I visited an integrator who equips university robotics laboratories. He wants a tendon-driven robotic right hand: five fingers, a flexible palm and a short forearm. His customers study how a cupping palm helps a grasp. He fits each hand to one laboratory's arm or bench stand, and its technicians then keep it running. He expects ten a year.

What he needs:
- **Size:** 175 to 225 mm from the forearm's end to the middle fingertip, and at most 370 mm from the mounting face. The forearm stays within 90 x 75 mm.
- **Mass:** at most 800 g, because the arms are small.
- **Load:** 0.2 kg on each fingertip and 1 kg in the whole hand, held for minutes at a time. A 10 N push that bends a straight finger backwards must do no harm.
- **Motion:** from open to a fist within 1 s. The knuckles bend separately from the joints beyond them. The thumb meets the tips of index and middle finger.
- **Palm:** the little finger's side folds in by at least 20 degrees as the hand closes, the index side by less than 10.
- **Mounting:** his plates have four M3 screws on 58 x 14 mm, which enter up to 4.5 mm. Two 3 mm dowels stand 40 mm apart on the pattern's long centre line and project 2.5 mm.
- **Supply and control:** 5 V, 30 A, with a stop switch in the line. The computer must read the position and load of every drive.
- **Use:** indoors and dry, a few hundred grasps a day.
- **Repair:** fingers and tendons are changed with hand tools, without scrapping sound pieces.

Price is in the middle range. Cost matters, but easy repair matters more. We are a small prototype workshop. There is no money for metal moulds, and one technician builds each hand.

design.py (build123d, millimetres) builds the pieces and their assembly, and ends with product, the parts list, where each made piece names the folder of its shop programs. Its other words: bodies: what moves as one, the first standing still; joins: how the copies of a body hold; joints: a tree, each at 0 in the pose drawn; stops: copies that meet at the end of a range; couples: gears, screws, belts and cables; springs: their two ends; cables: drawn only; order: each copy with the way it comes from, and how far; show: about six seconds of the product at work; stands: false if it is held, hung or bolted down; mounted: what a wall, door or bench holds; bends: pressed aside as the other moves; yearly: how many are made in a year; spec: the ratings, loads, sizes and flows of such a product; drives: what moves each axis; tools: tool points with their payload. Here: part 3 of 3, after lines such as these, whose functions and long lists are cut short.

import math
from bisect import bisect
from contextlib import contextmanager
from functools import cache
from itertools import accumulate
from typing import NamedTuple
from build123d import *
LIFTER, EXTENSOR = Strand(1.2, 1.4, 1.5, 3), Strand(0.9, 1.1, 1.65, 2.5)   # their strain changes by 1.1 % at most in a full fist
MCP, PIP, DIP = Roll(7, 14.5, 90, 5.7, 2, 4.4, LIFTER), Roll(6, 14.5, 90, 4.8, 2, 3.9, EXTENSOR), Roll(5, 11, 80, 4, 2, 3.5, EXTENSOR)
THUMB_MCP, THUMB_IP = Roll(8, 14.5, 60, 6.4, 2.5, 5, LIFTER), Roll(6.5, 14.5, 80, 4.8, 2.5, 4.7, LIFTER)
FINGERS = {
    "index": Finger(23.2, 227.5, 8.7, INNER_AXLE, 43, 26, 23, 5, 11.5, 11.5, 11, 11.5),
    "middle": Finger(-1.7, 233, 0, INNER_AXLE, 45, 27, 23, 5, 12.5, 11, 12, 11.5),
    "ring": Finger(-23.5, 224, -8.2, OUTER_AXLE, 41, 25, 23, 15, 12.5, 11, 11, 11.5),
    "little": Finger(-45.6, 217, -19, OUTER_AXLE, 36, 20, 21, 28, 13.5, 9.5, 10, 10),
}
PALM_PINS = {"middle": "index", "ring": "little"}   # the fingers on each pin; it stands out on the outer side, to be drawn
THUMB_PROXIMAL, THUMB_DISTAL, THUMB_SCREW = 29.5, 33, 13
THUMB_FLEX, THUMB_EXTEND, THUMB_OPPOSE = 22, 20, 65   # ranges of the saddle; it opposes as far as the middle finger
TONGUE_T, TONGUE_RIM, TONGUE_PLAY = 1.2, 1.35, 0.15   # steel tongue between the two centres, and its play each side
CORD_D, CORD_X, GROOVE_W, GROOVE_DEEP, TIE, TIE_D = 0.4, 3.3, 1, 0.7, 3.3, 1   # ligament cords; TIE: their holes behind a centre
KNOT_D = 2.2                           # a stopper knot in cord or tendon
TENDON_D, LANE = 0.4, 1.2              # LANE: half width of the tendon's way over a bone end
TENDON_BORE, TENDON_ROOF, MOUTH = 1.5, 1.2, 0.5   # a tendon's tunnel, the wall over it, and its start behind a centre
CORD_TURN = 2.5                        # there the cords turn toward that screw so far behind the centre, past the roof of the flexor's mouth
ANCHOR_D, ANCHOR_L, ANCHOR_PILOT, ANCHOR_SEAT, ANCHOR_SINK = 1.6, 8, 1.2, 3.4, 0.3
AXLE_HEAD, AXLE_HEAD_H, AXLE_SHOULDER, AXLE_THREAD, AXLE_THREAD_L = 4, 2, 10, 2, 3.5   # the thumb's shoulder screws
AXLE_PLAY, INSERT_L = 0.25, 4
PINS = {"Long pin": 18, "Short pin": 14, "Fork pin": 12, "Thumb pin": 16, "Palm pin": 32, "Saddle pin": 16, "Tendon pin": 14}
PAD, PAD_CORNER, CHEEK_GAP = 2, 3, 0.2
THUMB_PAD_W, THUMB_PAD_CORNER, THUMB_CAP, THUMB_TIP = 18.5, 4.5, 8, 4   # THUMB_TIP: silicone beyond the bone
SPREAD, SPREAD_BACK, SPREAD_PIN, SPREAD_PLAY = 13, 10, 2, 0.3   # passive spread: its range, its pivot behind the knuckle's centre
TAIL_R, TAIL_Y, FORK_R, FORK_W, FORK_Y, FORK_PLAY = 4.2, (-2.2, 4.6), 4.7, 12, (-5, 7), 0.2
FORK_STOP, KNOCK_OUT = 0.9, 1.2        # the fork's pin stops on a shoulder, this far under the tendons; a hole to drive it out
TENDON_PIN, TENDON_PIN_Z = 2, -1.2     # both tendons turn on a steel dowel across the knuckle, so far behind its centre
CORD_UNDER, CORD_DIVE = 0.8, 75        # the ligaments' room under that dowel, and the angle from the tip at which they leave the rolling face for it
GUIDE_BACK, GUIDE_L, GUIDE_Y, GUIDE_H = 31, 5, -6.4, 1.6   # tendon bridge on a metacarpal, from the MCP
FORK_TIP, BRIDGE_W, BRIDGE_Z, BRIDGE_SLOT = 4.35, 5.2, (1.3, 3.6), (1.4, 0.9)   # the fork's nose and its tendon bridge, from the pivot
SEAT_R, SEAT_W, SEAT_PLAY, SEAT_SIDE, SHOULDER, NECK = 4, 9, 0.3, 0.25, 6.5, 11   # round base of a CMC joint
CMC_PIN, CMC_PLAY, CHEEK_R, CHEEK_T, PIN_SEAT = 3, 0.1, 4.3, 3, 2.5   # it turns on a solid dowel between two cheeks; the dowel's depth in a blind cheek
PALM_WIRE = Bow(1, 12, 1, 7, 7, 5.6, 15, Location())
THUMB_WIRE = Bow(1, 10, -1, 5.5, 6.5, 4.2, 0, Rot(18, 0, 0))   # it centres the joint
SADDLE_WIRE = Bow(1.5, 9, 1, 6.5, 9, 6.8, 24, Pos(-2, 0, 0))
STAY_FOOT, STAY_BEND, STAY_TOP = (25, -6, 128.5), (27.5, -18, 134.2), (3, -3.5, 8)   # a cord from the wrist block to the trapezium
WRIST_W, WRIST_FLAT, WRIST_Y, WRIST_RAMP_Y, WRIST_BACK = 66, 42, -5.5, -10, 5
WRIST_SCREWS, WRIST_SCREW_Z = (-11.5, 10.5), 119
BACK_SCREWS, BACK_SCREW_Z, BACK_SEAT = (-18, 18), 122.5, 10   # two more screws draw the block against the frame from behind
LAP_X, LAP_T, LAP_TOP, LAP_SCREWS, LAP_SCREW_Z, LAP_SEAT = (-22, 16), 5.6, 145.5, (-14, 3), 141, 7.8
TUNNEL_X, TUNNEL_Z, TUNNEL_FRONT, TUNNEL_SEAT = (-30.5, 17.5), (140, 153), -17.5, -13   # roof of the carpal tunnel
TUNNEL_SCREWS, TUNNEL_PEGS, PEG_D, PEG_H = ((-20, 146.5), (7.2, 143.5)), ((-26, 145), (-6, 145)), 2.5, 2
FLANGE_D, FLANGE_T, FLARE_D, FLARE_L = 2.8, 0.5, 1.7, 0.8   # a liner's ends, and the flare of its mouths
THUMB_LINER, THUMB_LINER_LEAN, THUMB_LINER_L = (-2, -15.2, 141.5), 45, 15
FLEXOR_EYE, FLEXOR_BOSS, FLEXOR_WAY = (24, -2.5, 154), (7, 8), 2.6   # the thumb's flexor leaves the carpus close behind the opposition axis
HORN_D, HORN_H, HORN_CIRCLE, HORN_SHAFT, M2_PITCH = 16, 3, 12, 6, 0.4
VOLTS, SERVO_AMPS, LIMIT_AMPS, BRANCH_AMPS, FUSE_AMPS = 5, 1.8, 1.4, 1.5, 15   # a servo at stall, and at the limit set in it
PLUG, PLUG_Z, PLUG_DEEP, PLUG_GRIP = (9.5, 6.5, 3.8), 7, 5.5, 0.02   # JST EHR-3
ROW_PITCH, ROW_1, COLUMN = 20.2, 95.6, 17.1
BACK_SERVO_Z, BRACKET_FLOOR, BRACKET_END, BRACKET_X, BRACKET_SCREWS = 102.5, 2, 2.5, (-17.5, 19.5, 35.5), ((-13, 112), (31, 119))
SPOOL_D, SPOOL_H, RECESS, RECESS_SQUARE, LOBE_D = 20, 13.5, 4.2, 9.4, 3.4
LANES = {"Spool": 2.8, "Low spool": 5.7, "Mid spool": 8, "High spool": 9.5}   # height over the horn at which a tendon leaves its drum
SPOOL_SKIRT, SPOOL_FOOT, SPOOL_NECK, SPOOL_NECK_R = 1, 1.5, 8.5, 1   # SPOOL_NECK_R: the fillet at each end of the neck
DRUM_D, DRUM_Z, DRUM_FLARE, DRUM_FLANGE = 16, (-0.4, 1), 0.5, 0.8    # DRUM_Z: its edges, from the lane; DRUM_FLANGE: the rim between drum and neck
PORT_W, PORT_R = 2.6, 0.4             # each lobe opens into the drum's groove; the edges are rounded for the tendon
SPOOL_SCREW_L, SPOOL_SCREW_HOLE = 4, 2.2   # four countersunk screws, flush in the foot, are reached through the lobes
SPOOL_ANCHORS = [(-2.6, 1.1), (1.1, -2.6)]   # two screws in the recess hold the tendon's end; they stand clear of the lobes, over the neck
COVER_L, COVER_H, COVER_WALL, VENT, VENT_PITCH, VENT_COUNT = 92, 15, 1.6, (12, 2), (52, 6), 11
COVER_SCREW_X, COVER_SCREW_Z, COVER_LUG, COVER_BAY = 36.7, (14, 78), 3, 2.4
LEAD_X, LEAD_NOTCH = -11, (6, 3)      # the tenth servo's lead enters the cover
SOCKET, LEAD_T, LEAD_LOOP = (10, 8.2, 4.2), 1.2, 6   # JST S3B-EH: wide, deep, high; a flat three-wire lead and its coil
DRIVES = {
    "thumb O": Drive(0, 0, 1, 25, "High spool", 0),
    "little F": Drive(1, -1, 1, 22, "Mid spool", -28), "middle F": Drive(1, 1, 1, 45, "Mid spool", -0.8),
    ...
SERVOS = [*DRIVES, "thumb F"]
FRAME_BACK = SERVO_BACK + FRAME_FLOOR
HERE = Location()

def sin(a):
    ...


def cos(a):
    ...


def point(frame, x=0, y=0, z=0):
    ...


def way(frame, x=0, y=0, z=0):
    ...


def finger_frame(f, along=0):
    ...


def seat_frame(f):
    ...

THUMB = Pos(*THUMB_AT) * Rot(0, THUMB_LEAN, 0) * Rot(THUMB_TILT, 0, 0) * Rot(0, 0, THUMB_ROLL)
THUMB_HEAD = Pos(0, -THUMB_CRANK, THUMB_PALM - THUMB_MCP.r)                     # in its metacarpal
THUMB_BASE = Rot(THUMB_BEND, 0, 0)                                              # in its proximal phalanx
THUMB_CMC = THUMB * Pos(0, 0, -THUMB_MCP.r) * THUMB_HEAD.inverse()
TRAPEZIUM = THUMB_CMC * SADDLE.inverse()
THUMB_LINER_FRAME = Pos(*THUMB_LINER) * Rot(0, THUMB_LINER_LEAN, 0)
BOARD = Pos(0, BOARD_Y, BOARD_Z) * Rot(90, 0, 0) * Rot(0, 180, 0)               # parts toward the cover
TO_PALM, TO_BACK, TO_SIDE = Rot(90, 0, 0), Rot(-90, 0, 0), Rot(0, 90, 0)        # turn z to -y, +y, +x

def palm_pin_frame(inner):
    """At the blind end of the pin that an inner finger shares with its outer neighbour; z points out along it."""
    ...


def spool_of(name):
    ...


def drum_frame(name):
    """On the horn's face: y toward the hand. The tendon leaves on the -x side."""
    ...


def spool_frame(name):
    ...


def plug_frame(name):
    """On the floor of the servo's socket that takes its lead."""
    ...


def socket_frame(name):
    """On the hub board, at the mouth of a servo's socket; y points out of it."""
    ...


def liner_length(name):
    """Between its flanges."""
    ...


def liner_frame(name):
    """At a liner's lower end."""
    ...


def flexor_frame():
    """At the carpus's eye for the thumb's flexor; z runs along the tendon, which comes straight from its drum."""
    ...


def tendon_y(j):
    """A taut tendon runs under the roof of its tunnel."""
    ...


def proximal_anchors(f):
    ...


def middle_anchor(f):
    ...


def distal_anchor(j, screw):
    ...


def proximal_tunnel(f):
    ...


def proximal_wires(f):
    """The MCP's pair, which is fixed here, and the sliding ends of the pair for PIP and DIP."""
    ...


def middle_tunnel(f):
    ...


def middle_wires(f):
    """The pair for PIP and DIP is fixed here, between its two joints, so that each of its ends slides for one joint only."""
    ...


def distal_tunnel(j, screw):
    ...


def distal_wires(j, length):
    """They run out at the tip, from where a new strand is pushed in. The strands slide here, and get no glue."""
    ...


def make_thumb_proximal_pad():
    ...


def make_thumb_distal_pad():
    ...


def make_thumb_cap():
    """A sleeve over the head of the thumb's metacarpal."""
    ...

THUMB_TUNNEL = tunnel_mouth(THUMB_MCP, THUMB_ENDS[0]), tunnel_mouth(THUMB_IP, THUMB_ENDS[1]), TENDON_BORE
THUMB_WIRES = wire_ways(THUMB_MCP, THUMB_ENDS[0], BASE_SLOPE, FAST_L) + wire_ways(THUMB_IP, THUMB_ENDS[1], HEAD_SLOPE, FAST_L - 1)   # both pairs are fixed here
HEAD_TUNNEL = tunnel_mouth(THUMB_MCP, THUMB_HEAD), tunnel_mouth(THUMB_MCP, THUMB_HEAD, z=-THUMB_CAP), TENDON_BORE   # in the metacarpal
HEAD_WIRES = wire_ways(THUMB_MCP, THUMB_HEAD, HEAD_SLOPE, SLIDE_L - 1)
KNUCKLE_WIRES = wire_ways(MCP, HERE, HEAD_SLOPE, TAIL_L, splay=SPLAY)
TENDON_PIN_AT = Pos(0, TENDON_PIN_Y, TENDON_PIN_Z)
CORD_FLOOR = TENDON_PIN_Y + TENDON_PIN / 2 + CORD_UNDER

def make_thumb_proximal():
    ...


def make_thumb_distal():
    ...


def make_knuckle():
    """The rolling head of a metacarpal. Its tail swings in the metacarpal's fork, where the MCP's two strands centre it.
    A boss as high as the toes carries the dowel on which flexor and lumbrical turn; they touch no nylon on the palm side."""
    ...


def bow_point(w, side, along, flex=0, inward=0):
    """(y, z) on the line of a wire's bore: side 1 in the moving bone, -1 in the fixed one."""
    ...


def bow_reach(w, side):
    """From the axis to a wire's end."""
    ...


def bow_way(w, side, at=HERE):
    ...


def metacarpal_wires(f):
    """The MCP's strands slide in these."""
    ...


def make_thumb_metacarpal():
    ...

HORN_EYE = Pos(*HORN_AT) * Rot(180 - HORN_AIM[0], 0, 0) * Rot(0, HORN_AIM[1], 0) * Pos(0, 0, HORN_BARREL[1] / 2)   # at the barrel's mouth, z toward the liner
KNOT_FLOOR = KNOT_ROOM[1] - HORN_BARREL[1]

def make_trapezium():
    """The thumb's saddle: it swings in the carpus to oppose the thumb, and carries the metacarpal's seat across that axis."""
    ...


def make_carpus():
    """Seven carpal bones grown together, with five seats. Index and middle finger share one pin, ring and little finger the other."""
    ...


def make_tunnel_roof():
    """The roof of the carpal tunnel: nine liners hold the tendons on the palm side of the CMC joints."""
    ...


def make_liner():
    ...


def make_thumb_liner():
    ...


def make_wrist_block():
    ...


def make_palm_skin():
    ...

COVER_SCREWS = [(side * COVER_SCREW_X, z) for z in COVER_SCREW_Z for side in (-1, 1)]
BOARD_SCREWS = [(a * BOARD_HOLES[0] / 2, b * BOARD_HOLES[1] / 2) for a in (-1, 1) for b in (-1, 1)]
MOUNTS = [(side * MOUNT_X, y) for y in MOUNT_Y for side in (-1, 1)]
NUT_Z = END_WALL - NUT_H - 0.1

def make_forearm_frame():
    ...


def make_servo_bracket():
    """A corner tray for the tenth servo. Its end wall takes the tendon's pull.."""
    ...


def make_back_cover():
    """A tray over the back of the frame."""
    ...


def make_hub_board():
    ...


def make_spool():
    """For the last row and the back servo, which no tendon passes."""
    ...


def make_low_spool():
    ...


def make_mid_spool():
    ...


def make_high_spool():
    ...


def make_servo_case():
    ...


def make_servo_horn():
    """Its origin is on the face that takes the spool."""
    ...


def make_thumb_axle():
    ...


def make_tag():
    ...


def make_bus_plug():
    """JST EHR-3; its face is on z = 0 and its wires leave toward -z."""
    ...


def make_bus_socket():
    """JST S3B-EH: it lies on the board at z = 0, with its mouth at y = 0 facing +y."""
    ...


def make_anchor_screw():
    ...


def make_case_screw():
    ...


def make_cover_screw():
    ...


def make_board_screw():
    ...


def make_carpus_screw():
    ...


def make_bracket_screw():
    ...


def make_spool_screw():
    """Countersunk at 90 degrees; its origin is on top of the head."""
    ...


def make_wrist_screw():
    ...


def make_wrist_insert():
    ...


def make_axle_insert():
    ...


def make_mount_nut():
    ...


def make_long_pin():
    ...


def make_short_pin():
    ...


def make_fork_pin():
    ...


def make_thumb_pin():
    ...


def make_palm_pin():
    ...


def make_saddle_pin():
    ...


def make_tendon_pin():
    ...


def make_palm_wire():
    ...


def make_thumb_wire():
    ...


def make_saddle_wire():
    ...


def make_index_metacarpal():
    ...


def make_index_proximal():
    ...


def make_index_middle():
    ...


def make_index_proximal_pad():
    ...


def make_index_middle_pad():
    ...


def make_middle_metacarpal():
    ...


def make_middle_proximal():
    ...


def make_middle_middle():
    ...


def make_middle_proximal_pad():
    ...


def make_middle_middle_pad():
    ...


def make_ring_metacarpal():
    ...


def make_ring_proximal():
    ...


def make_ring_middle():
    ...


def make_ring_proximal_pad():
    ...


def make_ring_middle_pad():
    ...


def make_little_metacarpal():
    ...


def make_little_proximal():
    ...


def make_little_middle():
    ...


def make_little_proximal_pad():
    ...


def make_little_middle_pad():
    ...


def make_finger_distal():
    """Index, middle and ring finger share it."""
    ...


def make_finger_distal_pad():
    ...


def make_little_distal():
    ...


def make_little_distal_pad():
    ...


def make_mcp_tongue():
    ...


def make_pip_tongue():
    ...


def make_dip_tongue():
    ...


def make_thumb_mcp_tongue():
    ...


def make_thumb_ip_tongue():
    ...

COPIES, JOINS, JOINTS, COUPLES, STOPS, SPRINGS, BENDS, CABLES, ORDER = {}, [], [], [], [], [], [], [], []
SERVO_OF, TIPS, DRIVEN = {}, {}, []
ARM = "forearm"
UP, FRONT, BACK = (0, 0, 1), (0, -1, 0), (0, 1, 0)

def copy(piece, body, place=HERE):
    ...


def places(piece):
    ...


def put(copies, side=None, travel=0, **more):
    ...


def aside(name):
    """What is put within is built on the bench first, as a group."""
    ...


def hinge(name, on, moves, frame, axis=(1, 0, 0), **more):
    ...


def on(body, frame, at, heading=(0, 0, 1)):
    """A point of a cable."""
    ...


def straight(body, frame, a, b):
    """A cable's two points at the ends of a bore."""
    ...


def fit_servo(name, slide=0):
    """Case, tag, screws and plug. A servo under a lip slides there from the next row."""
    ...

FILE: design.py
def lead(name):
    """A lead of 100 from a servo to its socket; its coil lets the cover be lifted and the plug be reached."""
    plug, socket = plug_frame(name), BOARD * socket_frame(name)
    end, out, side = point(socket, 0, PLUG[1] - PLUG_DEEP, SOCKET[2] / 2), way(socket, y=1), Vector(UP)
    centre = end + out * (LEAD_LOOP + 1.5) + side * LEAD_LOOP
    coil = [on(ARM, HERE, centre + (out * sin(a) - side * cos(a)) * LEAD_LOOP - Vector(0, a / 125, 0), -out * cos(a) - side * sin(a) + Vector(0, 0.06, 0)) for a in range(540, -1, -90)]
    if name in DRIVES:
        heading = Vector(coil[0][1]) - out * LEAD_LOOP - plug.position
        heading = Vector(heading.X, 0, heading.Z).normalized()
        run = [on(ARM, HERE, point(plug, z=-PLUG[1] - 3 * LEAD_T) + heading * 3 * LEAD_T, heading)]
    else:
        run = [on(ARM, HERE, (LEAD_X, FRAME_BACK + BRACKET_FLOOR + LEAD_T, z), (0, 0, -1)) for z in (COVER_L + 1, COVER_L - COVER_WALL)]
    CABLES.append({"d": LEAD_T, "finish": "black rubber", "through": [on(ARM, plug, (0, 0, -PLUG[1]), (0, 0, -1)), *run, *coil, on(ARM, HERE, end, -out)]})


# Forearm: frame, servos, wrist block, hub board and cover
frame = put(copy("Forearm frame", ARM))
JOINS.extend([nut, frame, "press"] for nut in put([copy("Wrist insert", ARM, Pos(x, WRIST_BACK, WRIST_SCREW_Z) * TO_PALM) for x in WRIST_SCREWS], FRONT, 22))   # knurled, and melted in
JOINS.extend([nut, frame, "press"] for nut in put([copy("Mount nut", ARM, Pos(x, y, NUT_Z) * Rot(0, 0, 30)) for x, y in MOUNTS], path=[[0, 0, 30], [0, -30, 0]]))
UNDER_LIPS = {"thumb O": -ROW_PITCH, "ring L": ROW_PITCH}
for name in sorted(DRIVES, key=lambda n: n not in UNDER_LIPS):
    fit_servo(name, UNDER_LIPS.get(name))
put(copy("Wrist block", ARM), FRONT, 25)
put([copy("Wrist screw", ARM, Pos(x, WRIST_Y, WRIST_SCREW_Z) * TO_PALM) for x in WRIST_SCREWS], FRONT, 20)
put([copy("Carpus screw", ARM, Pos(x, BACK_SEAT, BACK_SCREW_Z) * TO_BACK) for x in BACK_SCREWS], BACK, 24)
with aside("back servo"):
    put(copy("Servo bracket", ARM))
    fit_servo("thumb F")
put("@back servo", BACK, 10)
put([copy("Bracket screw", ARM, Pos(x, FRAME_BACK + BRACKET_FLOOR, z) * TO_BACK) for x, z in BRACKET_SCREWS], BACK, 32)
with aside("cover"):
    board = put(copy("Hub board", ARM, BOARD))
    for name in SERVOS:
        at = BOARD * socket_frame(name)
        socket = put(copy("Bus socket", ARM, at), BACK, 6)
        JOINS.extend([[socket, board, "solder"], [put(copy("Bus plug", ARM, at * Pos(0, -PLUG_DEEP, SOCKET[2] / 2) * TO_PALM), way(at, y=1), 7), socket, "press"]])
        lead(name)
    put(copy("Back cover", ARM), BACK, 15)
    put([copy("Board screw", ARM, BOARD * Pos(x, y, 0) * Rot(180, 0, 0)) for x, y in BOARD_SCREWS], FRONT, 12)
put("@cover", BACK, 10)
put([copy("Cover screw", ARM, Pos(x, FRAME_BACK + COVER_LUG, z) * TO_BACK) for x, z in COVER_SCREWS], BACK, 22)

CMC_WIRES = {"Palm wire": PALM_WIRE, "Thumb wire": THUMB_WIRE, "Saddle wire": SADDLE_WIRE}

def cmc_wire(kind, bone, seat):
    """It is pushed home and kept by a drop of instant glue, which acetone undoes."""
    w = CMC_WIRES[kind]
    mouth, end, _ = bow_way(w, w.tacked, seat)
    wire = put(copy(kind, bone[0], seat * w.at), (mouth - end).normalized(), w.free + w.grip + 2)
    JOINS.append([wire, bone[1], "glue"])
    return w, wire


def cmc_joint(name, below, above, seat, limits, spring, step):
    """The moving bone, or its whole digit, goes into its seat along the wire's sliding end."""
    w, wire = spring
    mouth, end, _ = bow_way(w, -w.tacked, seat)
    put(step, (mouth - end).normalized() * w.tacked, w.free + w.slide + SEAT_R + 2)
    tips = [list(point(seat * w.at, 0, *bow_point(w, side, bow_reach(w, side)))) for side in (-1, 1)]
    SPRINGS.append({"copy": wire, "from": [below[0], tips[0]], "to": [above[0], tips[1]]})
    hinge(name, below[0], above[0], seat, range=limits)
    STOPS.extend({"joint": name, "at": end, "between": [above[1], below[1]]} for end in limits)


def saddle_pin(bone, seat):
    JOINS.append([put(copy("Saddle pin", bone[0], seat * TO_SIDE * Pos(0, 0, -PINS["Saddle pin"] / 2)), way(seat, x=1), PINS["Saddle pin"] + 3), bone[1], "press"])


# Carpus, with the thumb's saddle and the carpal tunnel
with aside("saddle"):
    trapezium = "trapezium", put(copy("Trapezium", "trapezium", TRAPEZIUM))
    saddle_wire, thumb_wire = cmc_wire("Saddle wire", trapezium, TRAPEZIUM), cmc_wire("Thumb wire", trapezium, THUMB_CMC)
with aside("carpus"):
    carpus = ARM, put(copy("Carpus", ARM))
    tunnel_roof = put(copy("Tunnel roof", ARM), FRONT, 15)
    put([copy("Cover screw", ARM, Pos(x, TUNNEL_SEAT, z) * TO_PALM) for x, z in TUNNEL_SCREWS], FRONT, 16)
    for name in DRIVES:
        tube = copy("Thumb liner" if name == "thumb O" else "Liner", ARM, liner_frame(name))
        JOINS.append([put(tube, way(liner_frame(name), z=1), liner_length(name) + 2), tunnel_roof, "stake"])
    cmc_joint("thumb opposition", carpus, trapezium, TRAPEZIUM, [0, THUMB_OPPOSE], saddle_wire, "@saddle")
    saddle_pin(carpus, TRAPEZIUM)
put("@carpus", UP, 25)
put([copy("Carpus screw", ARM, Pos(x, LAP_SEAT, LAP_SCREW_Z) * TO_BACK) for x in LAP_SCREWS], BACK, 18)
skin = copy("Palm skin", ARM)


def axle(j, bone, centre, piece):
    """A spring pin, or in the thumb a shoulder screw and its insert."""
    length = PINS.get(piece)
    if not length:
        nut = copy("Axle insert", bone[0], centre * Pos(j.width / 2 - AXLE_SHOULDER - INSERT_L, 0, 0) * TO_SIDE.inverse())
        JOINS.append([nut, bone[1], "press"])   # melted in
        ORDER.insert(next(k for k, step in enumerate(ORDER) if step.get("put") == [bone[1]]) + 1, {"put": [nut], "from": list(way(centre, x=-1)), "travel": 6})
    made = put(copy(piece, bone[0], centre * TO_SIDE * Pos(0, 0, -length / 2 if length else j.width / 2)), way(centre, x=1), 19)
    if length:
        JOINS.append([made, bone[1], "press"])
    return made


def pulled(follows, drive, ratio):
    """Two joints that one cord or tendon ties together."""
    COUPLES.append({"follows": follows, "drive": drive, "ratio": round(ratio, 3), "cable": True})


def rolling_joint(name, j, contact, below, body, piece, tongue_piece, axles, ties, screw=None, base=HERE, cap=None):
    """Tongue, next bone with its pad, and two axles, whose ends keep the pads from sliding along. The crossed cords make the bones roll: the
    tongue turns by half the joint's flexion, and the bone by as much again. So a hinge's 45 degrees are the 90 of its finger joint."""
    link, lower, upper = name + " tongue", contact * Pos(0, 0, -j.r), contact * Pos(0, 0, j.r)
    put(copy(tongue_piece, link, contact * TO_SIDE * Pos(0, 0, -TONGUE_T / 2)), way(contact, z=1), 12)
    first = axle(j, below, lower, axles[0])
    if cap:
        JOINS.append([put(cap, way(lower, z=1), 30), first, "snap"])
    place = upper * base.inverse()
    above = body, put(copy(piece, body, place), way(contact, z=1), 12)
    pad = put(copy(piece + " pad", body, place), way(place, z=1), 48)
    axle(j, above, upper, axles[1])
    hinge(name + " roll", below[0], link, lower, range=[0, j.flex / 2])
    hinge(name, link, body, upper, range=[0, j.flex / 2])
    pulled(name + " roll", name, 1)
    STOPS.extend({"joint": name, "at": end, "between": [above[1], below[1]]} for end in (0, j.flex / 2))   # heel on heel, toe on toe
    pitch = j.r - GROOVE_DEEP + CORD_D / 2 + 0.05
    cross = math.degrees(math.acos(pitch / j.r))
    for x in (-CORD_X, CORD_X):
        for s in (-1, 1):   # from the back of one bone to the palm side of the other; an end is knotted and glued in its hole, or tied under a screw
            lane, slope = x + s * math.copysign(CORD_D / 2, -x), (0, -s * cos(cross), sin(cross))
            end, beside = [on(body, upper, (lane, -s * pitch, ties[1]))], math.copysign(ANCHOR_D / 2 + 0.5, x)
            if j is PIP and s > 0:   # past the flexor's mouth, and then across to the screw
                end = [on(body, upper, (x, -pitch, CORD_TURN - 1)), on(body, upper, (beside, screw[1] - 0.1, screw[2] - 0.7), (-x, 0, screw[2] - CORD_TURN))]
            elif screw and s > 0:
                end = [on(body, upper, (beside, screw[1] - 0.1, screw[2] - 1), (-x, 0, screw[2]))]
            start = [on(below[0], lower, (lane, s * pitch, z)) for z in (-ties[0], 0)]
            if j is MCP and s < 0:   # under the knuckle's tendon pin
                start = [on(below[0], lower, (lane, CORD_FLOOR - CORD_UNDER / 2, z)) for z in (-ties[0], TENDON_PIN_Z)]
                start.append(on(below[0], lower * Rot(CORD_DIVE, 0, 0), (lane, 0, pitch), BACK))
            CABLES.append({"d": CORD_D, "finish": "black plastic", "through": [
                *start,
                on(link, lower, (lane, s * pitch * sin(cross), pitch * cos(cross)), slope), on(link, upper, (lane, -s * pitch * sin(cross), -pitch * cos(cross)), slope),
                on(body, upper, (lane, -s * pitch, 0)), *end]})
    return above, pad


def anchors(bone, frame, spots):
    return put([copy("Anchor screw", bone[0], frame * Pos(*s) * TO_PALM) for s in spots], way(frame, y=-1), 11)


DRUM_R = (DRUM_D + TENDON_D) / 2


def spool_run(name, leave):
    """A tendon from its screw across the spool's recess, through a lobe's port and round the drum. One turn stays on the drum and spares the
    knot half of the pull. The servo's zero is the tensioner: it is set anew when the line has crept."""
    body, clock = name + " spool", DRIVES[name].clock if name in DRIVES else 0
    turn = 90 if name in ("middle L", "index L") else 0
    tail, floor, r, lane = spool_frame(name) * Rot(0, 0, turn), SPOOL_H - RECESS + TENDON_D, DRUM_R + 0.05, LANES[spool_of(name)]
    first = lane + DRUM_Z[1] - TENDON_D / 2
    screw_side, lip = Vector(SPOOL_ANCHORS[0][0] + ANCHOR_D / 2, 0, floor), Vector((HORN_CIRCLE - LOBE_D) / 2 + TENDON_D, 0, floor)
    port = Vector(DRUM_D / 2 - PORT_R, TENDON_D - PORT_W / 2, first)
    run = [on(body, tail, screw_side, (1, 0, 0)), on(body, tail, lip, (port - lip).normalized() + Vector(1, 0, 0)), on(body, tail, port, (1, 0, 0))]
    start, end, steps = clock + turn - 15, leave + 40 - 360, 14
    for k in range(steps + 1):
        a = start + (end - start) * k / steps
        run.append(on(body, drum_frame(name), (r * cos(a), r * sin(a), first + (lane - first) * k / steps), (sin(a), -cos(a), 0)))
    return run + [on(ARM, drum_frame(name), (r * cos(leave), r * sin(leave), lane), (sin(leave), -cos(leave), 0))]


def forearm_run(name):
    """From the spool in one straight line, under the drums of the rows above it, to its liner."""
    run, tube = spool_run(name, -180), liner_frame(name)
    last, mouth = Vector(run[-1][1]), point(tube, z=-2)
    run += [on(ARM, HERE, last + (mouth - last) * t, mouth - last) for t in (0.2, 0.9)]
    return run + [on(ARM, tube, (0, 0, z)) for z in (-FLANGE_T, liner_length(name) + FLANGE_T)]


def line(points):
    """Polyethylene braid of grade SK99, 0.4 thick, which breaks above 350 N: four times the pull at the servos' current limit."""
    CABLES.append({"d": TENDON_D, "finish": "black plastic", "through": points})


def tunnel_run(bone, frame, a, b, bore):
    """Under the roof of a tunnel."""
    lift = Vector(0, (TENDON_D - bore) / 2 + 0.05, 0)
    return straight(bone[0], frame, a + lift, b + lift)


def extensors(strand, *runs):
    """A pair of straight strands through bores, each given as (bone, frame, its two ways, whether they run toward the wrist). A drop of instant
    glue, which acetone undoes, keeps them in one bone, and they slide in the others."""
    for k in (0, 1):
        points = []
        for bone, frame, ways, back in runs:
            a, b, _ = ways[k]
            b = b - (b - a).normalized() * 0.5 if not points or bone is runs[-1][0] else b
            points += straight(bone[0], frame, *((b, a) if back else (a, b)))
        CABLES.append({"d": strand.d, "finish": "steel", "through": points})


def take_up(j, screw=None):
    """Tendon that a rolling joint gives up at full flexion, from a tunnel's mouth to the next mouth or to a screw."""
    a, (x, b, back) = -tendon_y(j), (screw[0] - LANE / 2, -screw[1], screw[2]) if screw else (0, -tendon_y(j), MOUTH)
    span = lambda h: math.hypot(x, (b - a) * cos(h) + (back - MOUTH) * sin(h), 2 * j.r + (back + MOUTH) * cos(h) - (a + b) * sin(h))
    return span(0) - span(j.flex / 2)


def swung_up(fixed, moving, seat, angle):
    """Tendon that a pinned joint gives up between a fixed guide and a moving one."""
    return (moving - fixed).length - (point(seat * Rot(angle, 0, 0) * seat.inverse(), *moving) - fixed).length


SERVO_STALL, SERVO_SPEED = 0.93, 486   # N m, degrees a second
SERVO_HOLD = SERVO_STALL / 5           # what its maker allows for long
FRICTION = 0.12                        # of the braid on drilled nylon and PTFE
GUIDE_WRAP, THUMB_WRAP = 50, 20        # a tendon's bends in forearm and palm, and what the thumb's two have more
LUMBRICAL_WRAP = 65                    # round the knuckle's pin at a closed MCP


def drive(joint, servo, travel, own, others=0, wrap=0, **more):
    """A hinge gets the tendon's pull times its own mean arm, less what the tendon's bends up to there take with the hand closed.
    The spool also winds in what the other joints on that tendon give up. The controller keeps a hinge's speed to 90."""
    ratio = math.degrees((own + others) / DRUM_R) / travel
    gain = math.degrees(own / DRUM_R) / travel * math.exp(-FRICTION * math.radians(GUIDE_WRAP + wrap))
    pulled(servo + " spool", joint, ratio)
    DRIVEN.append({"joint": joint, "by": list(SERVO_OF[servo]), "rated": round(SERVO_HOLD * gain, 3), "peak": round(SERVO_STALL * LIMIT_AMPS / SERVO_AMPS * gain, 2),
                   "speed": min(90, round(SERVO_SPEED / ratio)), **more})


def finger(name):
    """It is built, strung and tried on the bench, and goes on the carpus whole."""
    f, title = FINGERS[name], name.title()
    short = "Little" if name == "little" else "Finger"
    along = lambda z: finger_frame(f, z)
    pip, dip = f.proximal, f.proximal + f.middle
    root, head, pivot, guide = along(-f.palm), along(-MCP.r), along(-MCP.r - SPREAD_BACK), along(-GUIDE_BACK)
    p_at, m_at, d_at = along(MCP.r), along(pip + PIP.r), along(dip + DIP.r)
    base_tie, head_tie, lumbrical_screw, tip_screw = f.base_screw - MCP.r, f.head_screw - PIP.r, proximal_anchors(f)[1], distal_anchor(DIP, f.distal_screw)
    with aside(name):
        meta = name + " metacarpal", put(copy(title + " metacarpal", name + " metacarpal", root))
        knuckle = name + " knuckle", put(copy("Knuckle", name + " knuckle", head), way(head, z=1), 12)
        tendon_pin = put(copy("Tendon pin", knuckle[0], head * TENDON_PIN_AT * TO_SIDE * Pos(0, 0, -PINS["Tendon pin"] / 2)), way(head, x=1), 16)
        fork_pin = put(copy("Fork pin", meta[0], pivot * Pos(0, FORK_Y[0] + FORK_STOP, 0) * TO_BACK), BACK, 14)
        prox, first_pad = rolling_joint(name + " MCP", MCP, along(0), knuckle, name + " proximal", title + " proximal", "MCP tongue", ("Short pin", "Long pin"), (TIE, base_tie))
        mid, _ = rolling_joint(name + " PIP", PIP, along(pip), prox, name + " middle", title + " middle", "PIP tongue", ("Long pin", "Long pin"), (head_tie, TIE), middle_anchor(f))
        dist, tip_pad = rolling_joint(name + " DIP", DIP, along(dip), mid, name + " distal", short + " distal", "DIP tongue", ("Short pin", "Short pin"), (TIE, TIE), tip_screw)
        anchors(prox, p_at, proximal_anchors(f))
        anchors(mid, m_at, [middle_anchor(f)])
        anchors(dist, d_at, [tip_screw])
        spring = cmc_wire("Palm wire", meta, seat_frame(f))
    cmc_joint(name + " CMC", carpus, meta, seat_frame(f), [0, f.cup], spring, "@" + name)
    nudge = {"after": {"middle spread": 3}} if name == "ring" else {}   # at the end of its spread the ring finger pushes its neighbour aside
    hinge(name + " spread", meta[0], knuckle[0], pivot, BACK, range=[-SPREAD, SPREAD], **nudge)
    STOPS.extend({"joint": name + " spread", "at": end, "between": [knuckle[1], meta[1]]} for end in (-SPREAD, SPREAD))
    JOINS.extend([[fork_pin, meta[1], "press"], [tendon_pin, knuckle[1], "press"], [tip_pad, dist[1], "snap"]])
    TIPS[name] = tip_pad, point(d_at, 0, -DIP.r, f.distal - DIP.r - 6), BACK
    BENDS.extend([skin, c] for c in (meta[1], fork_pin, knuckle[1], prox[1], first_pad))

    def palm_run(x):
        return ([on(meta[0], guide, (x, GUIDE_Y, z)) for z in (-GUIDE_L / 2, GUIDE_L / 2)]
                + [on(meta[0], pivot, (x / 2, FORK_Y[0] - BRIDGE_SLOT[1] / 2, z)) for z in BRIDGE_Z] + [on(knuckle[0], head, (x, tendon_y(MCP) + 0.05, TENDON_PIN_Z))])

    line(forearm_run(name + " F") + palm_run(-LANE / 2) + tunnel_run(prox, p_at, *proximal_tunnel(f)) + tunnel_run(mid, m_at, *middle_tunnel(f))
         + tunnel_run(dist, d_at, *distal_tunnel(DIP, f.distal_screw)))
    screw_side = Vector(lumbrical_screw) + Vector(-0.2, -0.1, -ANCHOR_D / 2 - 0.2)
    line(forearm_run(name + " L") + palm_run(LANE / 2) + [on(prox[0], p_at, screw_side, screw_side - Vector(LANE / 2, tendon_y(MCP), -2 * MCP.r - MOUTH))])
    extensors(LIFTER, (meta, root, metacarpal_wires(f), True), (knuckle, head, KNUCKLE_WIRES, True), (prox, p_at, proximal_wires(f)[:2], False))
    extensors(EXTENSOR, (prox, p_at, proximal_wires(f)[2:], True), (mid, m_at, middle_wires(f), False), (dist, d_at, distal_wires(DIP, f.distal), False))
    # The flexor closes PIP and DIP and cups the palm. No cord ties these: their springs are matched, so that in the free hand all three run
    # through their ranges between 1 and 7 N of pull, and on a grasped thing each stops where it touches. They stand here in a fixed ratio
    pulled(name + " DIP", name + " PIP", DIP.flex / PIP.flex)
    pulled(name + " CMC", name + " PIP", f.cup / (PIP.flex / 2))
    # Both servos turn with both joints: the controller adds 57 degrees of the flexor's spool for a closed MCP, and gives the lumbrical's
    # spool the palm's cupping as well. Each spool follows only its own joint here
    cupping = swung_up(point(liner_frame(name + " F"), z=liner_length(name + " F")), point(guide, 0, GUIDE_Y, -GUIDE_L / 2), seat_frame(f), f.cup)
    drive(name + " MCP", name + " L", MCP.flex / 2, take_up(MCP, lumbrical_screw), wrap=LUMBRICAL_WRAP)
    drive(name + " PIP", name + " F", PIP.flex / 2, take_up(PIP), take_up(DIP) + cupping, MCP.flex + PIP.flex, **{"with": name + " MCP"})


def thumb():
    """One tendon swings it in front of the fingers; the other flexes CMC, MCP and IP."""
    head, p_at = THUMB_CMC * THUMB_HEAD, THUMB * Pos(0, 0, THUMB_MCP.r) * THUMB_BASE.inverse()
    ip = p_at * Pos(0, 0, THUMB_PROXIMAL - THUMB_MCP.r)
    d_at, tip_screw = ip * Pos(0, 0, THUMB_IP.r), distal_anchor(THUMB_IP, THUMB_SCREW)
    with aside("thumb"):
        meta = "thumb metacarpal", put(copy("Thumb metacarpal", "thumb metacarpal", THUMB_CMC))
        cap = copy("Thumb cap", meta[0], head)
        prox, first_pad = rolling_joint("thumb MCP", THUMB_MCP, THUMB, meta, "thumb proximal", "Thumb proximal", "Thumb MCP tongue",
                                        ("Thumb pin", "Thumb axle"), (TIE, TIE), base=THUMB_BASE, cap=cap)
        dist, tip_pad = rolling_joint("thumb IP", THUMB_IP, ip, prox, "thumb distal", "Thumb distal", "Thumb IP tongue", ("Thumb axle", "Thumb axle"), (TIE, TIE), tip_screw)
        anchors(dist, d_at, [tip_screw])
    cmc_joint("thumb CMC", trapezium, meta, THUMB_CMC, [-THUMB_EXTEND, THUMB_FLEX], thumb_wire, "@thumb")
    saddle_pin(trapezium, THUMB_CMC)
    TIPS["thumb"] = tip_pad, point(d_at, 0, -THUMB_IP.r, THUMB_DISTAL - THUMB_IP.r - 10), way(d_at, y=1)
    BENDS.extend([skin, c] for c in (trapezium[1], thumb_wire[1], meta[1], prox[1], cap, first_pad))

    eye, horn, (far_mouth, near_mouth, bore) = flexor_frame(), THUMB_CMC * HORN_EYE, HEAD_TUNNEL
    line(forearm_run("thumb O") + [on(trapezium[0], horn, (0, 0, z), (0, 0, -1)) for z in (0, KNOT_FLOOR - KNOT_D / 2)])   # a glued stopper knot, drawn into the pocket
    line(spool_run("thumb F", -180 + eye.orientation.X) + [on(ARM, eye, (0, 0, z)) for z in (-FLEXOR_BOSS[1], -1)] + tunnel_run(meta, THUMB_CMC, near_mouth, far_mouth, bore)
         + tunnel_run(prox, p_at, *THUMB_TUNNEL) + tunnel_run(dist, d_at, *distal_tunnel(THUMB_IP, THUMB_SCREW)))
    extensors(LIFTER, (meta, THUMB_CMC, HEAD_WIRES, True), (prox, p_at, THUMB_WIRES[:2], False))
    extensors(LIFTER, (prox, p_at, THUMB_WIRES[2:], True), (dist, d_at, distal_wires(THUMB_IP, THUMB_DISTAL - THUMB_TIP + PAD), False))
    # A stay, taut with the thumb wide open
    line([on(ARM, Pos(*STAY_FOOT), (0, 0.5, 0), FRONT), on(ARM, Pos(*STAY_FOOT), (0.4, -2.6, 0.8), (0.2, -0.85, 0.5)), on(ARM, HERE, STAY_BEND, (0.5, -0.4, 0.75)),
          on(trapezium[0], TRAPEZIUM, Vector(STAY_TOP) - Vector(0, 2, 0), (0, 1, 0))])
    # The flexor's three joints share its travel as their springs and the grasped thing decide; they stand here in a fixed ratio
    pulled("thumb IP", "thumb MCP", THUMB_IP.flex / THUMB_MCP.flex)
    pulled("thumb CMC", "thumb MCP", THUMB_FLEX / (THUMB_MCP.flex / 2))
    flexing = swung_up(eye.position, point(THUMB_CMC, *near_mouth), THUMB_CMC, THUMB_FLEX)
    drive("thumb MCP", "thumb F", THUMB_MCP.flex / 2, take_up(THUMB_MCP), take_up(THUMB_IP) + flexing, THUMB_WRAP + THUMB_MCP.flex)
    drive("thumb opposition", "thumb O", THUMB_OPPOSE, swung_up(point(THUMB_LINER_FRAME, z=THUMB_LINER_L), horn.position, TRAPEZIUM, THUMB_OPPOSE), wrap=THUMB_WRAP)


for inner, outer in PALM_PINS.items():
    finger(inner)
    finger(outer)
    at = palm_pin_frame(inner)
    JOINS.append([put(copy("Palm pin", ARM, at), way(at, z=1), PINS["Palm pin"] + 1), carpus[1], "press"])
thumb()
put(skin, in_place="opened")   # it is stretched wide and pulled on over the digits
for name in SERVOS:   # the spools go on last, with the servos at zero
    at, body = spool_frame(name), name + " spool"
    put(copy(spool_of(name), body, at), way(at, z=1), 16)
    put([copy("Spool screw", body, at * Rot(0, 0, a) * Pos(HORN_CIRCLE / 2, 0, SPOOL_FOOT)) for a in range(0, 360, 90)], way(at, z=1), 18)
    put([copy("Anchor screw", body, at * Pos(x, y, SPOOL_H - RECESS)) for x, y in SPOOL_ANCHORS], way(at, z=1), 14)

if __name__ == "__main__":
    assembly = Compound(children=[
        *[place * make_forearm_frame() for place in places("Forearm frame")],  # Forearm frame
        *[place * make_wrist_insert() for place in places("Wrist insert")],  # Wrist insert
        *[place * make_mount_nut() for place in places("Mount nut")],  # Mount nut
        *[place * make_servo_bracket() for place in places("Servo bracket")],  # Servo bracket
        *[place * make_bracket_screw() for place in places("Bracket screw")],  # Bracket screw
        *[place * make_servo_case() for place in places("Servo case")],  # Servo case
        *[place * make_servo_horn() for place in places("Servo horn")],  # Servo horn
        *[place * make_tag() for place in places("Tag")],  # Tag
        *[place * make_case_screw() for place in places("Case screw")],  # Case screw
        *[place * make_bus_plug() for place in places("Bus plug")],  # Bus plug
        *[place * make_back_cover() for place in places("Back cover")],  # Back cover
        *[place * make_hub_board() for place in places("Hub board")],  # Hub board
        *[place * make_board_screw() for place in places("Board screw")],  # Board screw
        *[place * make_cover_screw() for place in places("Cover screw")],  # Cover screw
        *[place * make_wrist_block() for place in places("Wrist block")],  # Wrist block
        *[place * make_wrist_screw() for place in places("Wrist screw")],  # Wrist screw
        *[place * make_carpus() for place in places("Carpus")],  # Carpus
        *[place * make_carpus_screw() for place in places("Carpus screw")],  # Carpus screw
        *[place * make_tunnel_roof() for place in places("Tunnel roof")],  # Tunnel roof
        *[place * make_bus_socket() for place in places("Bus socket")],  # Bus socket
        *[place * make_saddle_wire() for place in places("Saddle wire")],  # Saddle wire
        *[place * make_thumb_wire() for place in places("Thumb wire")],  # Thumb wire
        *[place * make_palm_pin() for place in places("Palm pin")],  # Palm pin
        *[place * make_saddle_pin() for place in places("Saddle pin")],  # Saddle pin
        *[place * make_fork_pin() for place in places("Fork pin")],  # Fork pin
        *[place * make_thumb_liner() for place in places("Thumb liner")],  # Thumb liner
        *[place * make_liner() for place in places("Liner")],  # Liner
        *[place * make_palm_skin() for place in places("Palm skin")],  # Palm skin
        *[place * make_spool() for place in places("Spool")],  # Spool
        *[place * make_low_spool() for place in places("Low spool")],  # Low spool
        *[place * make_mid_spool() for place in places("Mid spool")],  # Mid spool
        *[place * make_high_spool() for place in places("High spool")],  # High spool
        *[place * make_palm_wire() for place in places("Palm wire")],  # Palm wire
        *[place * make_middle_metacarpal() for place in places("Middle metacarpal")],  # Middle metacarpal
        *[place * make_knuckle() for place in places("Knuckle")],  # Knuckle
        *[place * make_tendon_pin() for place in places("Tendon pin")],  # Tendon pin
        *[place * make_short_pin() for place in places("Short pin")],  # Short pin
        *[place * make_mcp_tongue() for place in places("MCP tongue")],  # MCP tongue
        *[place * make_long_pin() for place in places("Long pin")],  # Long pin
        *[place * make_middle_proximal() for place in places("Middle proximal")],  # Middle proximal
        *[place * make_pip_tongue() for place in places("PIP tongue")],  # PIP tongue
        *[place * make_middle_middle() for place in places("Middle middle")],  # Middle middle
        *[place * make_dip_tongue() for place in places("DIP tongue")],  # DIP tongue
        *[place * make_finger_distal() for place in places("Finger distal")],  # Finger distal
        *[place * make_anchor_screw() for place in places("Anchor screw")],  # Anchor screw
        *[place * make_middle_proximal_pad() for place in places("Middle proximal pad")],  # Middle proximal pad
        *[place * make_middle_middle_pad() for place in places("Middle middle pad")],  # Middle middle pad
        *[place * make_finger_distal_pad() for place in places("Finger distal pad")],  # Finger distal pad
        *[place * make_index_metacarpal() for place in places("Index metacarpal")],  # Index metacarpal
        *[place * make_index_proximal() for place in places("Index proximal")],  # Index proximal
        *[place * make_index_middle() for place in places("Index middle")],  # Index middle
        *[place * make_index_proximal_pad() for place in places("Index proximal pad")],  # Index proximal pad
        *[place * make_index_middle_pad() for place in places("Index middle pad")],  # Index middle pad
        *[place * make_ring_metacarpal() for place in places("Ring metacarpal")],  # Ring metacarpal
        *[place * make_ring_proximal() for place in places("Ring proximal")],  # Ring proximal
        *[place * make_ring_middle() for place in places("Ring middle")],  # Ring middle
        *[place * make_ring_proximal_pad() for place in places("Ring proximal pad")],  # Ring proximal pad
        *[place * make_ring_middle_pad() for place in places("Ring middle pad")],  # Ring middle pad
        *[place * make_little_metacarpal() for place in places("Little metacarpal")],  # Little metacarpal
        *[place * make_little_proximal() for place in places("Little proximal")],  # Little proximal
        *[place * make_little_middle() for place in places("Little middle")],  # Little middle
        *[place * make_little_distal() for place in places("Little distal")],  # Little distal
        *[place * make_little_proximal_pad() for place in places("Little proximal pad")],  # Little proximal pad
        *[place * make_little_middle_pad() for place in places("Little middle pad")],  # Little middle pad
        *[place * make_little_distal_pad() for place in places("Little distal pad")],  # Little distal pad
        *[place * make_trapezium() for place in places("Trapezium")],  # Trapezium
        *[place * make_thumb_metacarpal() for place in places("Thumb metacarpal")],  # Thumb metacarpal
        *[place * make_thumb_mcp_tongue() for place in places("Thumb MCP tongue")],  # Thumb MCP tongue
        *[place * make_thumb_pin() for place in places("Thumb pin")],  # Thumb pin
        *[place * make_thumb_proximal() for place in places("Thumb proximal")],  # Thumb proximal
        *[place * make_axle_insert() for place in places("Axle insert")],  # Axle insert
        *[place * make_thumb_axle() for place in places("Thumb axle")],  # Thumb axle
        *[place * make_thumb_proximal_pad() for place in places("Thumb proximal pad")],  # Thumb proximal pad
        *[place * make_thumb_ip_tongue() for place in places("Thumb IP tongue")],  # Thumb IP tongue
        *[place * make_thumb_distal() for place in places("Thumb distal")],  # Thumb distal
        *[place * make_thumb_distal_pad() for place in places("Thumb distal pad")],  # Thumb distal pad
        *[place * make_thumb_cap() for place in places("Thumb cap")],  # Thumb cap
        *[place * make_spool_screw() for place in places("Spool screw")],  # Spool screw
    ])

WHITE, AMBER = "#e4ddd3 plastic", "#d9cfb0 rubber"


def made(names, material, finish):
    return {n: {"folder": n.lower().replace(" ", "_"), "material": material, "finish": finish} for n in names}


def thread(d, pitch, z0, z1):
    return {"male": True, "d": d, "pitch": pitch, "from": [0, 0, z0], "to": [0, 0, z1]}


SERVO = "bus servo XC330-M288, 5 V 1.8 A, 288:1 gearbox, 0.93 N m stall, 12-bit magnetic encoder"
pads = [n for n in COPIES if n.endswith(("pad", "cap"))]
bones = [n for n in COPIES if n.endswith(("proximal", "middle", "distal", "metacarpal"))] + ["Knuckle", "Trapezium", "Carpus", "Tunnel roof", "Wrist block", *LANES]

PIECES = {
    **made(bones, "PA12", WHITE), **made(pads, "silicone", AMBER), **made(["Palm skin"], "silicone", "#e2d9cf plastic"),
    **made(["Forearm frame", "Back cover", "Servo bracket"], "PETG", WHITE), **made([n for n in COPIES if n.endswith("tongue")], "stainless steel 304", "stainless steel"),
    **made(["Hub board"], "FR4", "green plastic"),
    "Servo case": {"bought": SERVO, "finish": "black plastic", "material": "PA6-GF30", "grams": 21.5},
    "Servo horn": {"bought": SERVO, "finish": "black plastic", "material": "PA6-GF30", "grams": 1.5},
    "Tag": {"bought": "self-adhesive label 9.6 x 19", "finish": "#d8d8d8 plastic", "material": "PET", "grams": 0.03},
    "Bus plug": {"bought": "JST EHR-3 plug, 3 A, crimped on a three-wire lead", "finish": "white plastic", "material": "PA6", "grams": 0.25},
    "Bus socket": {"bought": "JST S3B-EH socket, 3 A", "finish": "white plastic", "material": "PA6", "grams": 0.25},
    **{name: {"bought": f"straight superelastic nickel-titanium {kind} {CMC_WIRES[name].d:g} x {length}", "finish": "steel", "material": "nickel-titanium", "flexible": True, "grams": grams}
       for name, kind, length, grams in (("Palm wire", "wire", 39, 0.2), ("Thumb wire", "wire", 32, 0.16), ("Saddle wire", "1 x 7 wire strand", 36, 0.32))},
    **{name: {**piece, "set": True} for name, piece in made(["Liner", "Thumb liner"], "PTFE", "white plastic").items()},
    "Thumb axle": {"bought": "shoulder screw 2.5 x 10, M2, with locking patch", "finish": "stainless steel", "material": "stainless steel 303", "grams": 0.6,
                   "threads": [thread(AXLE_THREAD, M2_PITCH, -AXLE_SHOULDER, -AXLE_SHOULDER - AXLE_THREAD_L)]},
    "Spool screw": {"bought": f"small-head countersunk thread-forming screw 2 x {SPOOL_SCREW_L}", "finish": "zinc steel", "material": "bolt steel 23MnB4", "grams": 0.1,
                    "threads": [thread(2, -M2_PITCH, -0.7, -SPOOL_SCREW_L)]},   # 2.5 of it are in the horn, whose maker allows 3
    "Anchor screw": {"bought": "TAPPING 1.6x8"}, "Case screw": {"bought": "TAPPING 2x8"}, "Cover screw": {"bought": "TAPPING 2.2x9.5"},
    "Board screw": {"bought": "TAPPING 2.2x6.5"}, "Carpus screw": {"bought": "TAPPING 2.9x13"}, "Bracket screw": {"bought": "TAPPING 2.9x9.5"},
    "Wrist screw": {"bought": "ISO7380 M2.5x16", "finish": "stainless steel"},
    "Wrist insert": {"bought": "INSERT M2.5x5.7"}, "Mount nut": {"bought": "ISO4035 M3"}, "Axle insert": {"bought": "INSERT M2x4"},
    **{name: {"bought": f"coiled spring pin ISO 8751, light duty, {size}", "finish": "stainless steel", "material": "stainless spring steel 301", "grams": grams}
       for name, size, grams in (("Long pin", "2 x 18", 0.22), ("Short pin", "2 x 14", 0.17), ("Fork pin", "2 x 12", 0.15), ("Thumb pin", "2.5 x 16", 0.27))},
    **{name: {"bought": f"ISO2338 {d}x{PINS[name]}", "finish": "stainless steel", "material": "stainless steel 303"}
       for name, d in (("Palm pin", CMC_PIN), ("Saddle pin", CMC_PIN), ("Tendon pin", TENDON_PIN))},
}
BODIES = {ARM: []}
for piece, copies in COPIES.items():
    for k, (body, _) in enumerate(copies):
        BODIES.setdefault(body, []).append(f"{piece}-{k + 1}")


def grip(seconds, mcp=0, pip=0, oppose=0, flex=0, names=FINGERS):
    """Angles are the hinges', half of a rolling joint's flexion."""
    move = {f"{n} {joint}": angle if n in names else 0 for n in FINGERS for joint, angle in (("MCP", mcp), ("PIP", pip))}
    return {"move": {**move, "thumb opposition": oppose, "thumb MCP": flex}, "seconds": seconds}


product = {
    "name": "Five-finger tendon hand with a flexible palm",
    "yearly": 10,
    "pieces": PIECES,
    "bodies": BODIES,
    "joins": JOINS,
    "joints": JOINTS,
    "stops": STOPS,
    "couples": COUPLES,
    "springs": SPRINGS,
    "bends": BENDS,
    # Each tip's full payload asks more than the servos' rated torque, and less than their peak: they hold it for a short time only
    "drives": DRIVEN,
    "tools": [{"on": c, "at": list(at), "payload_kg": 0.2} for c, at, _ in TIPS.values()],
    # One rail: 5 V from a 30 A bench supply with a latching stop switch in its plus line, outside the robot, which cuts all drives.
    # It comes in at the XT30 plug J1 and passes the 15 A fuse F1, which the supply can blow. Each of the sockets J3 to J12 (3 A) has a resettable
    # fuse of its own, F3 to F12, which holds 1.5 A and trips at 3. One three-wire lead (5 V, ground, data) runs from each socket to one servo,
    # whose current limit is set to 1.4 A: 14 A in all. Driver, encoder and heat cut-out sit in the servo; there are no brakes.
    # The USB adapter's data line comes in at J2. The other cables are tendons, ligament cords and extensor strands.
    "cables": CABLES,
    "order": ORDER,
    "show": [
        grip(1.2, 24, 26, 62, 1),                   # power grasp: the palm cups, and the thumb stands against the fingers
        grip(0.7, oppose=45),
        grip(0.8, 38, 10, 54, 0.8, ["index"]),      # pinch with the index
        grip(0.6, oppose=54),
        grip(0.8, 42, 10, 65, 2, ["middle"]),       # pinch with the middle finger
        grip(0.8),
        grip(0.9, 25, 35, 16, 10.3, ["index"]),      # key pinch
        grip(0.7),
    ],
    "stands": False,
    "mounted": [frame],
    "spec": {
        "grams": 600,
        "volts": VOLTS,
        # A tip at the servos' peak. All fingers share their joints, so the longest and the shortest stand for them
        "loads": [{"on": c, "newtons": 10, "way": list(push), "at": list(at)} for c, at, push in (TIPS[n] for n in ("middle", "little", "thumb"))],
    },
}
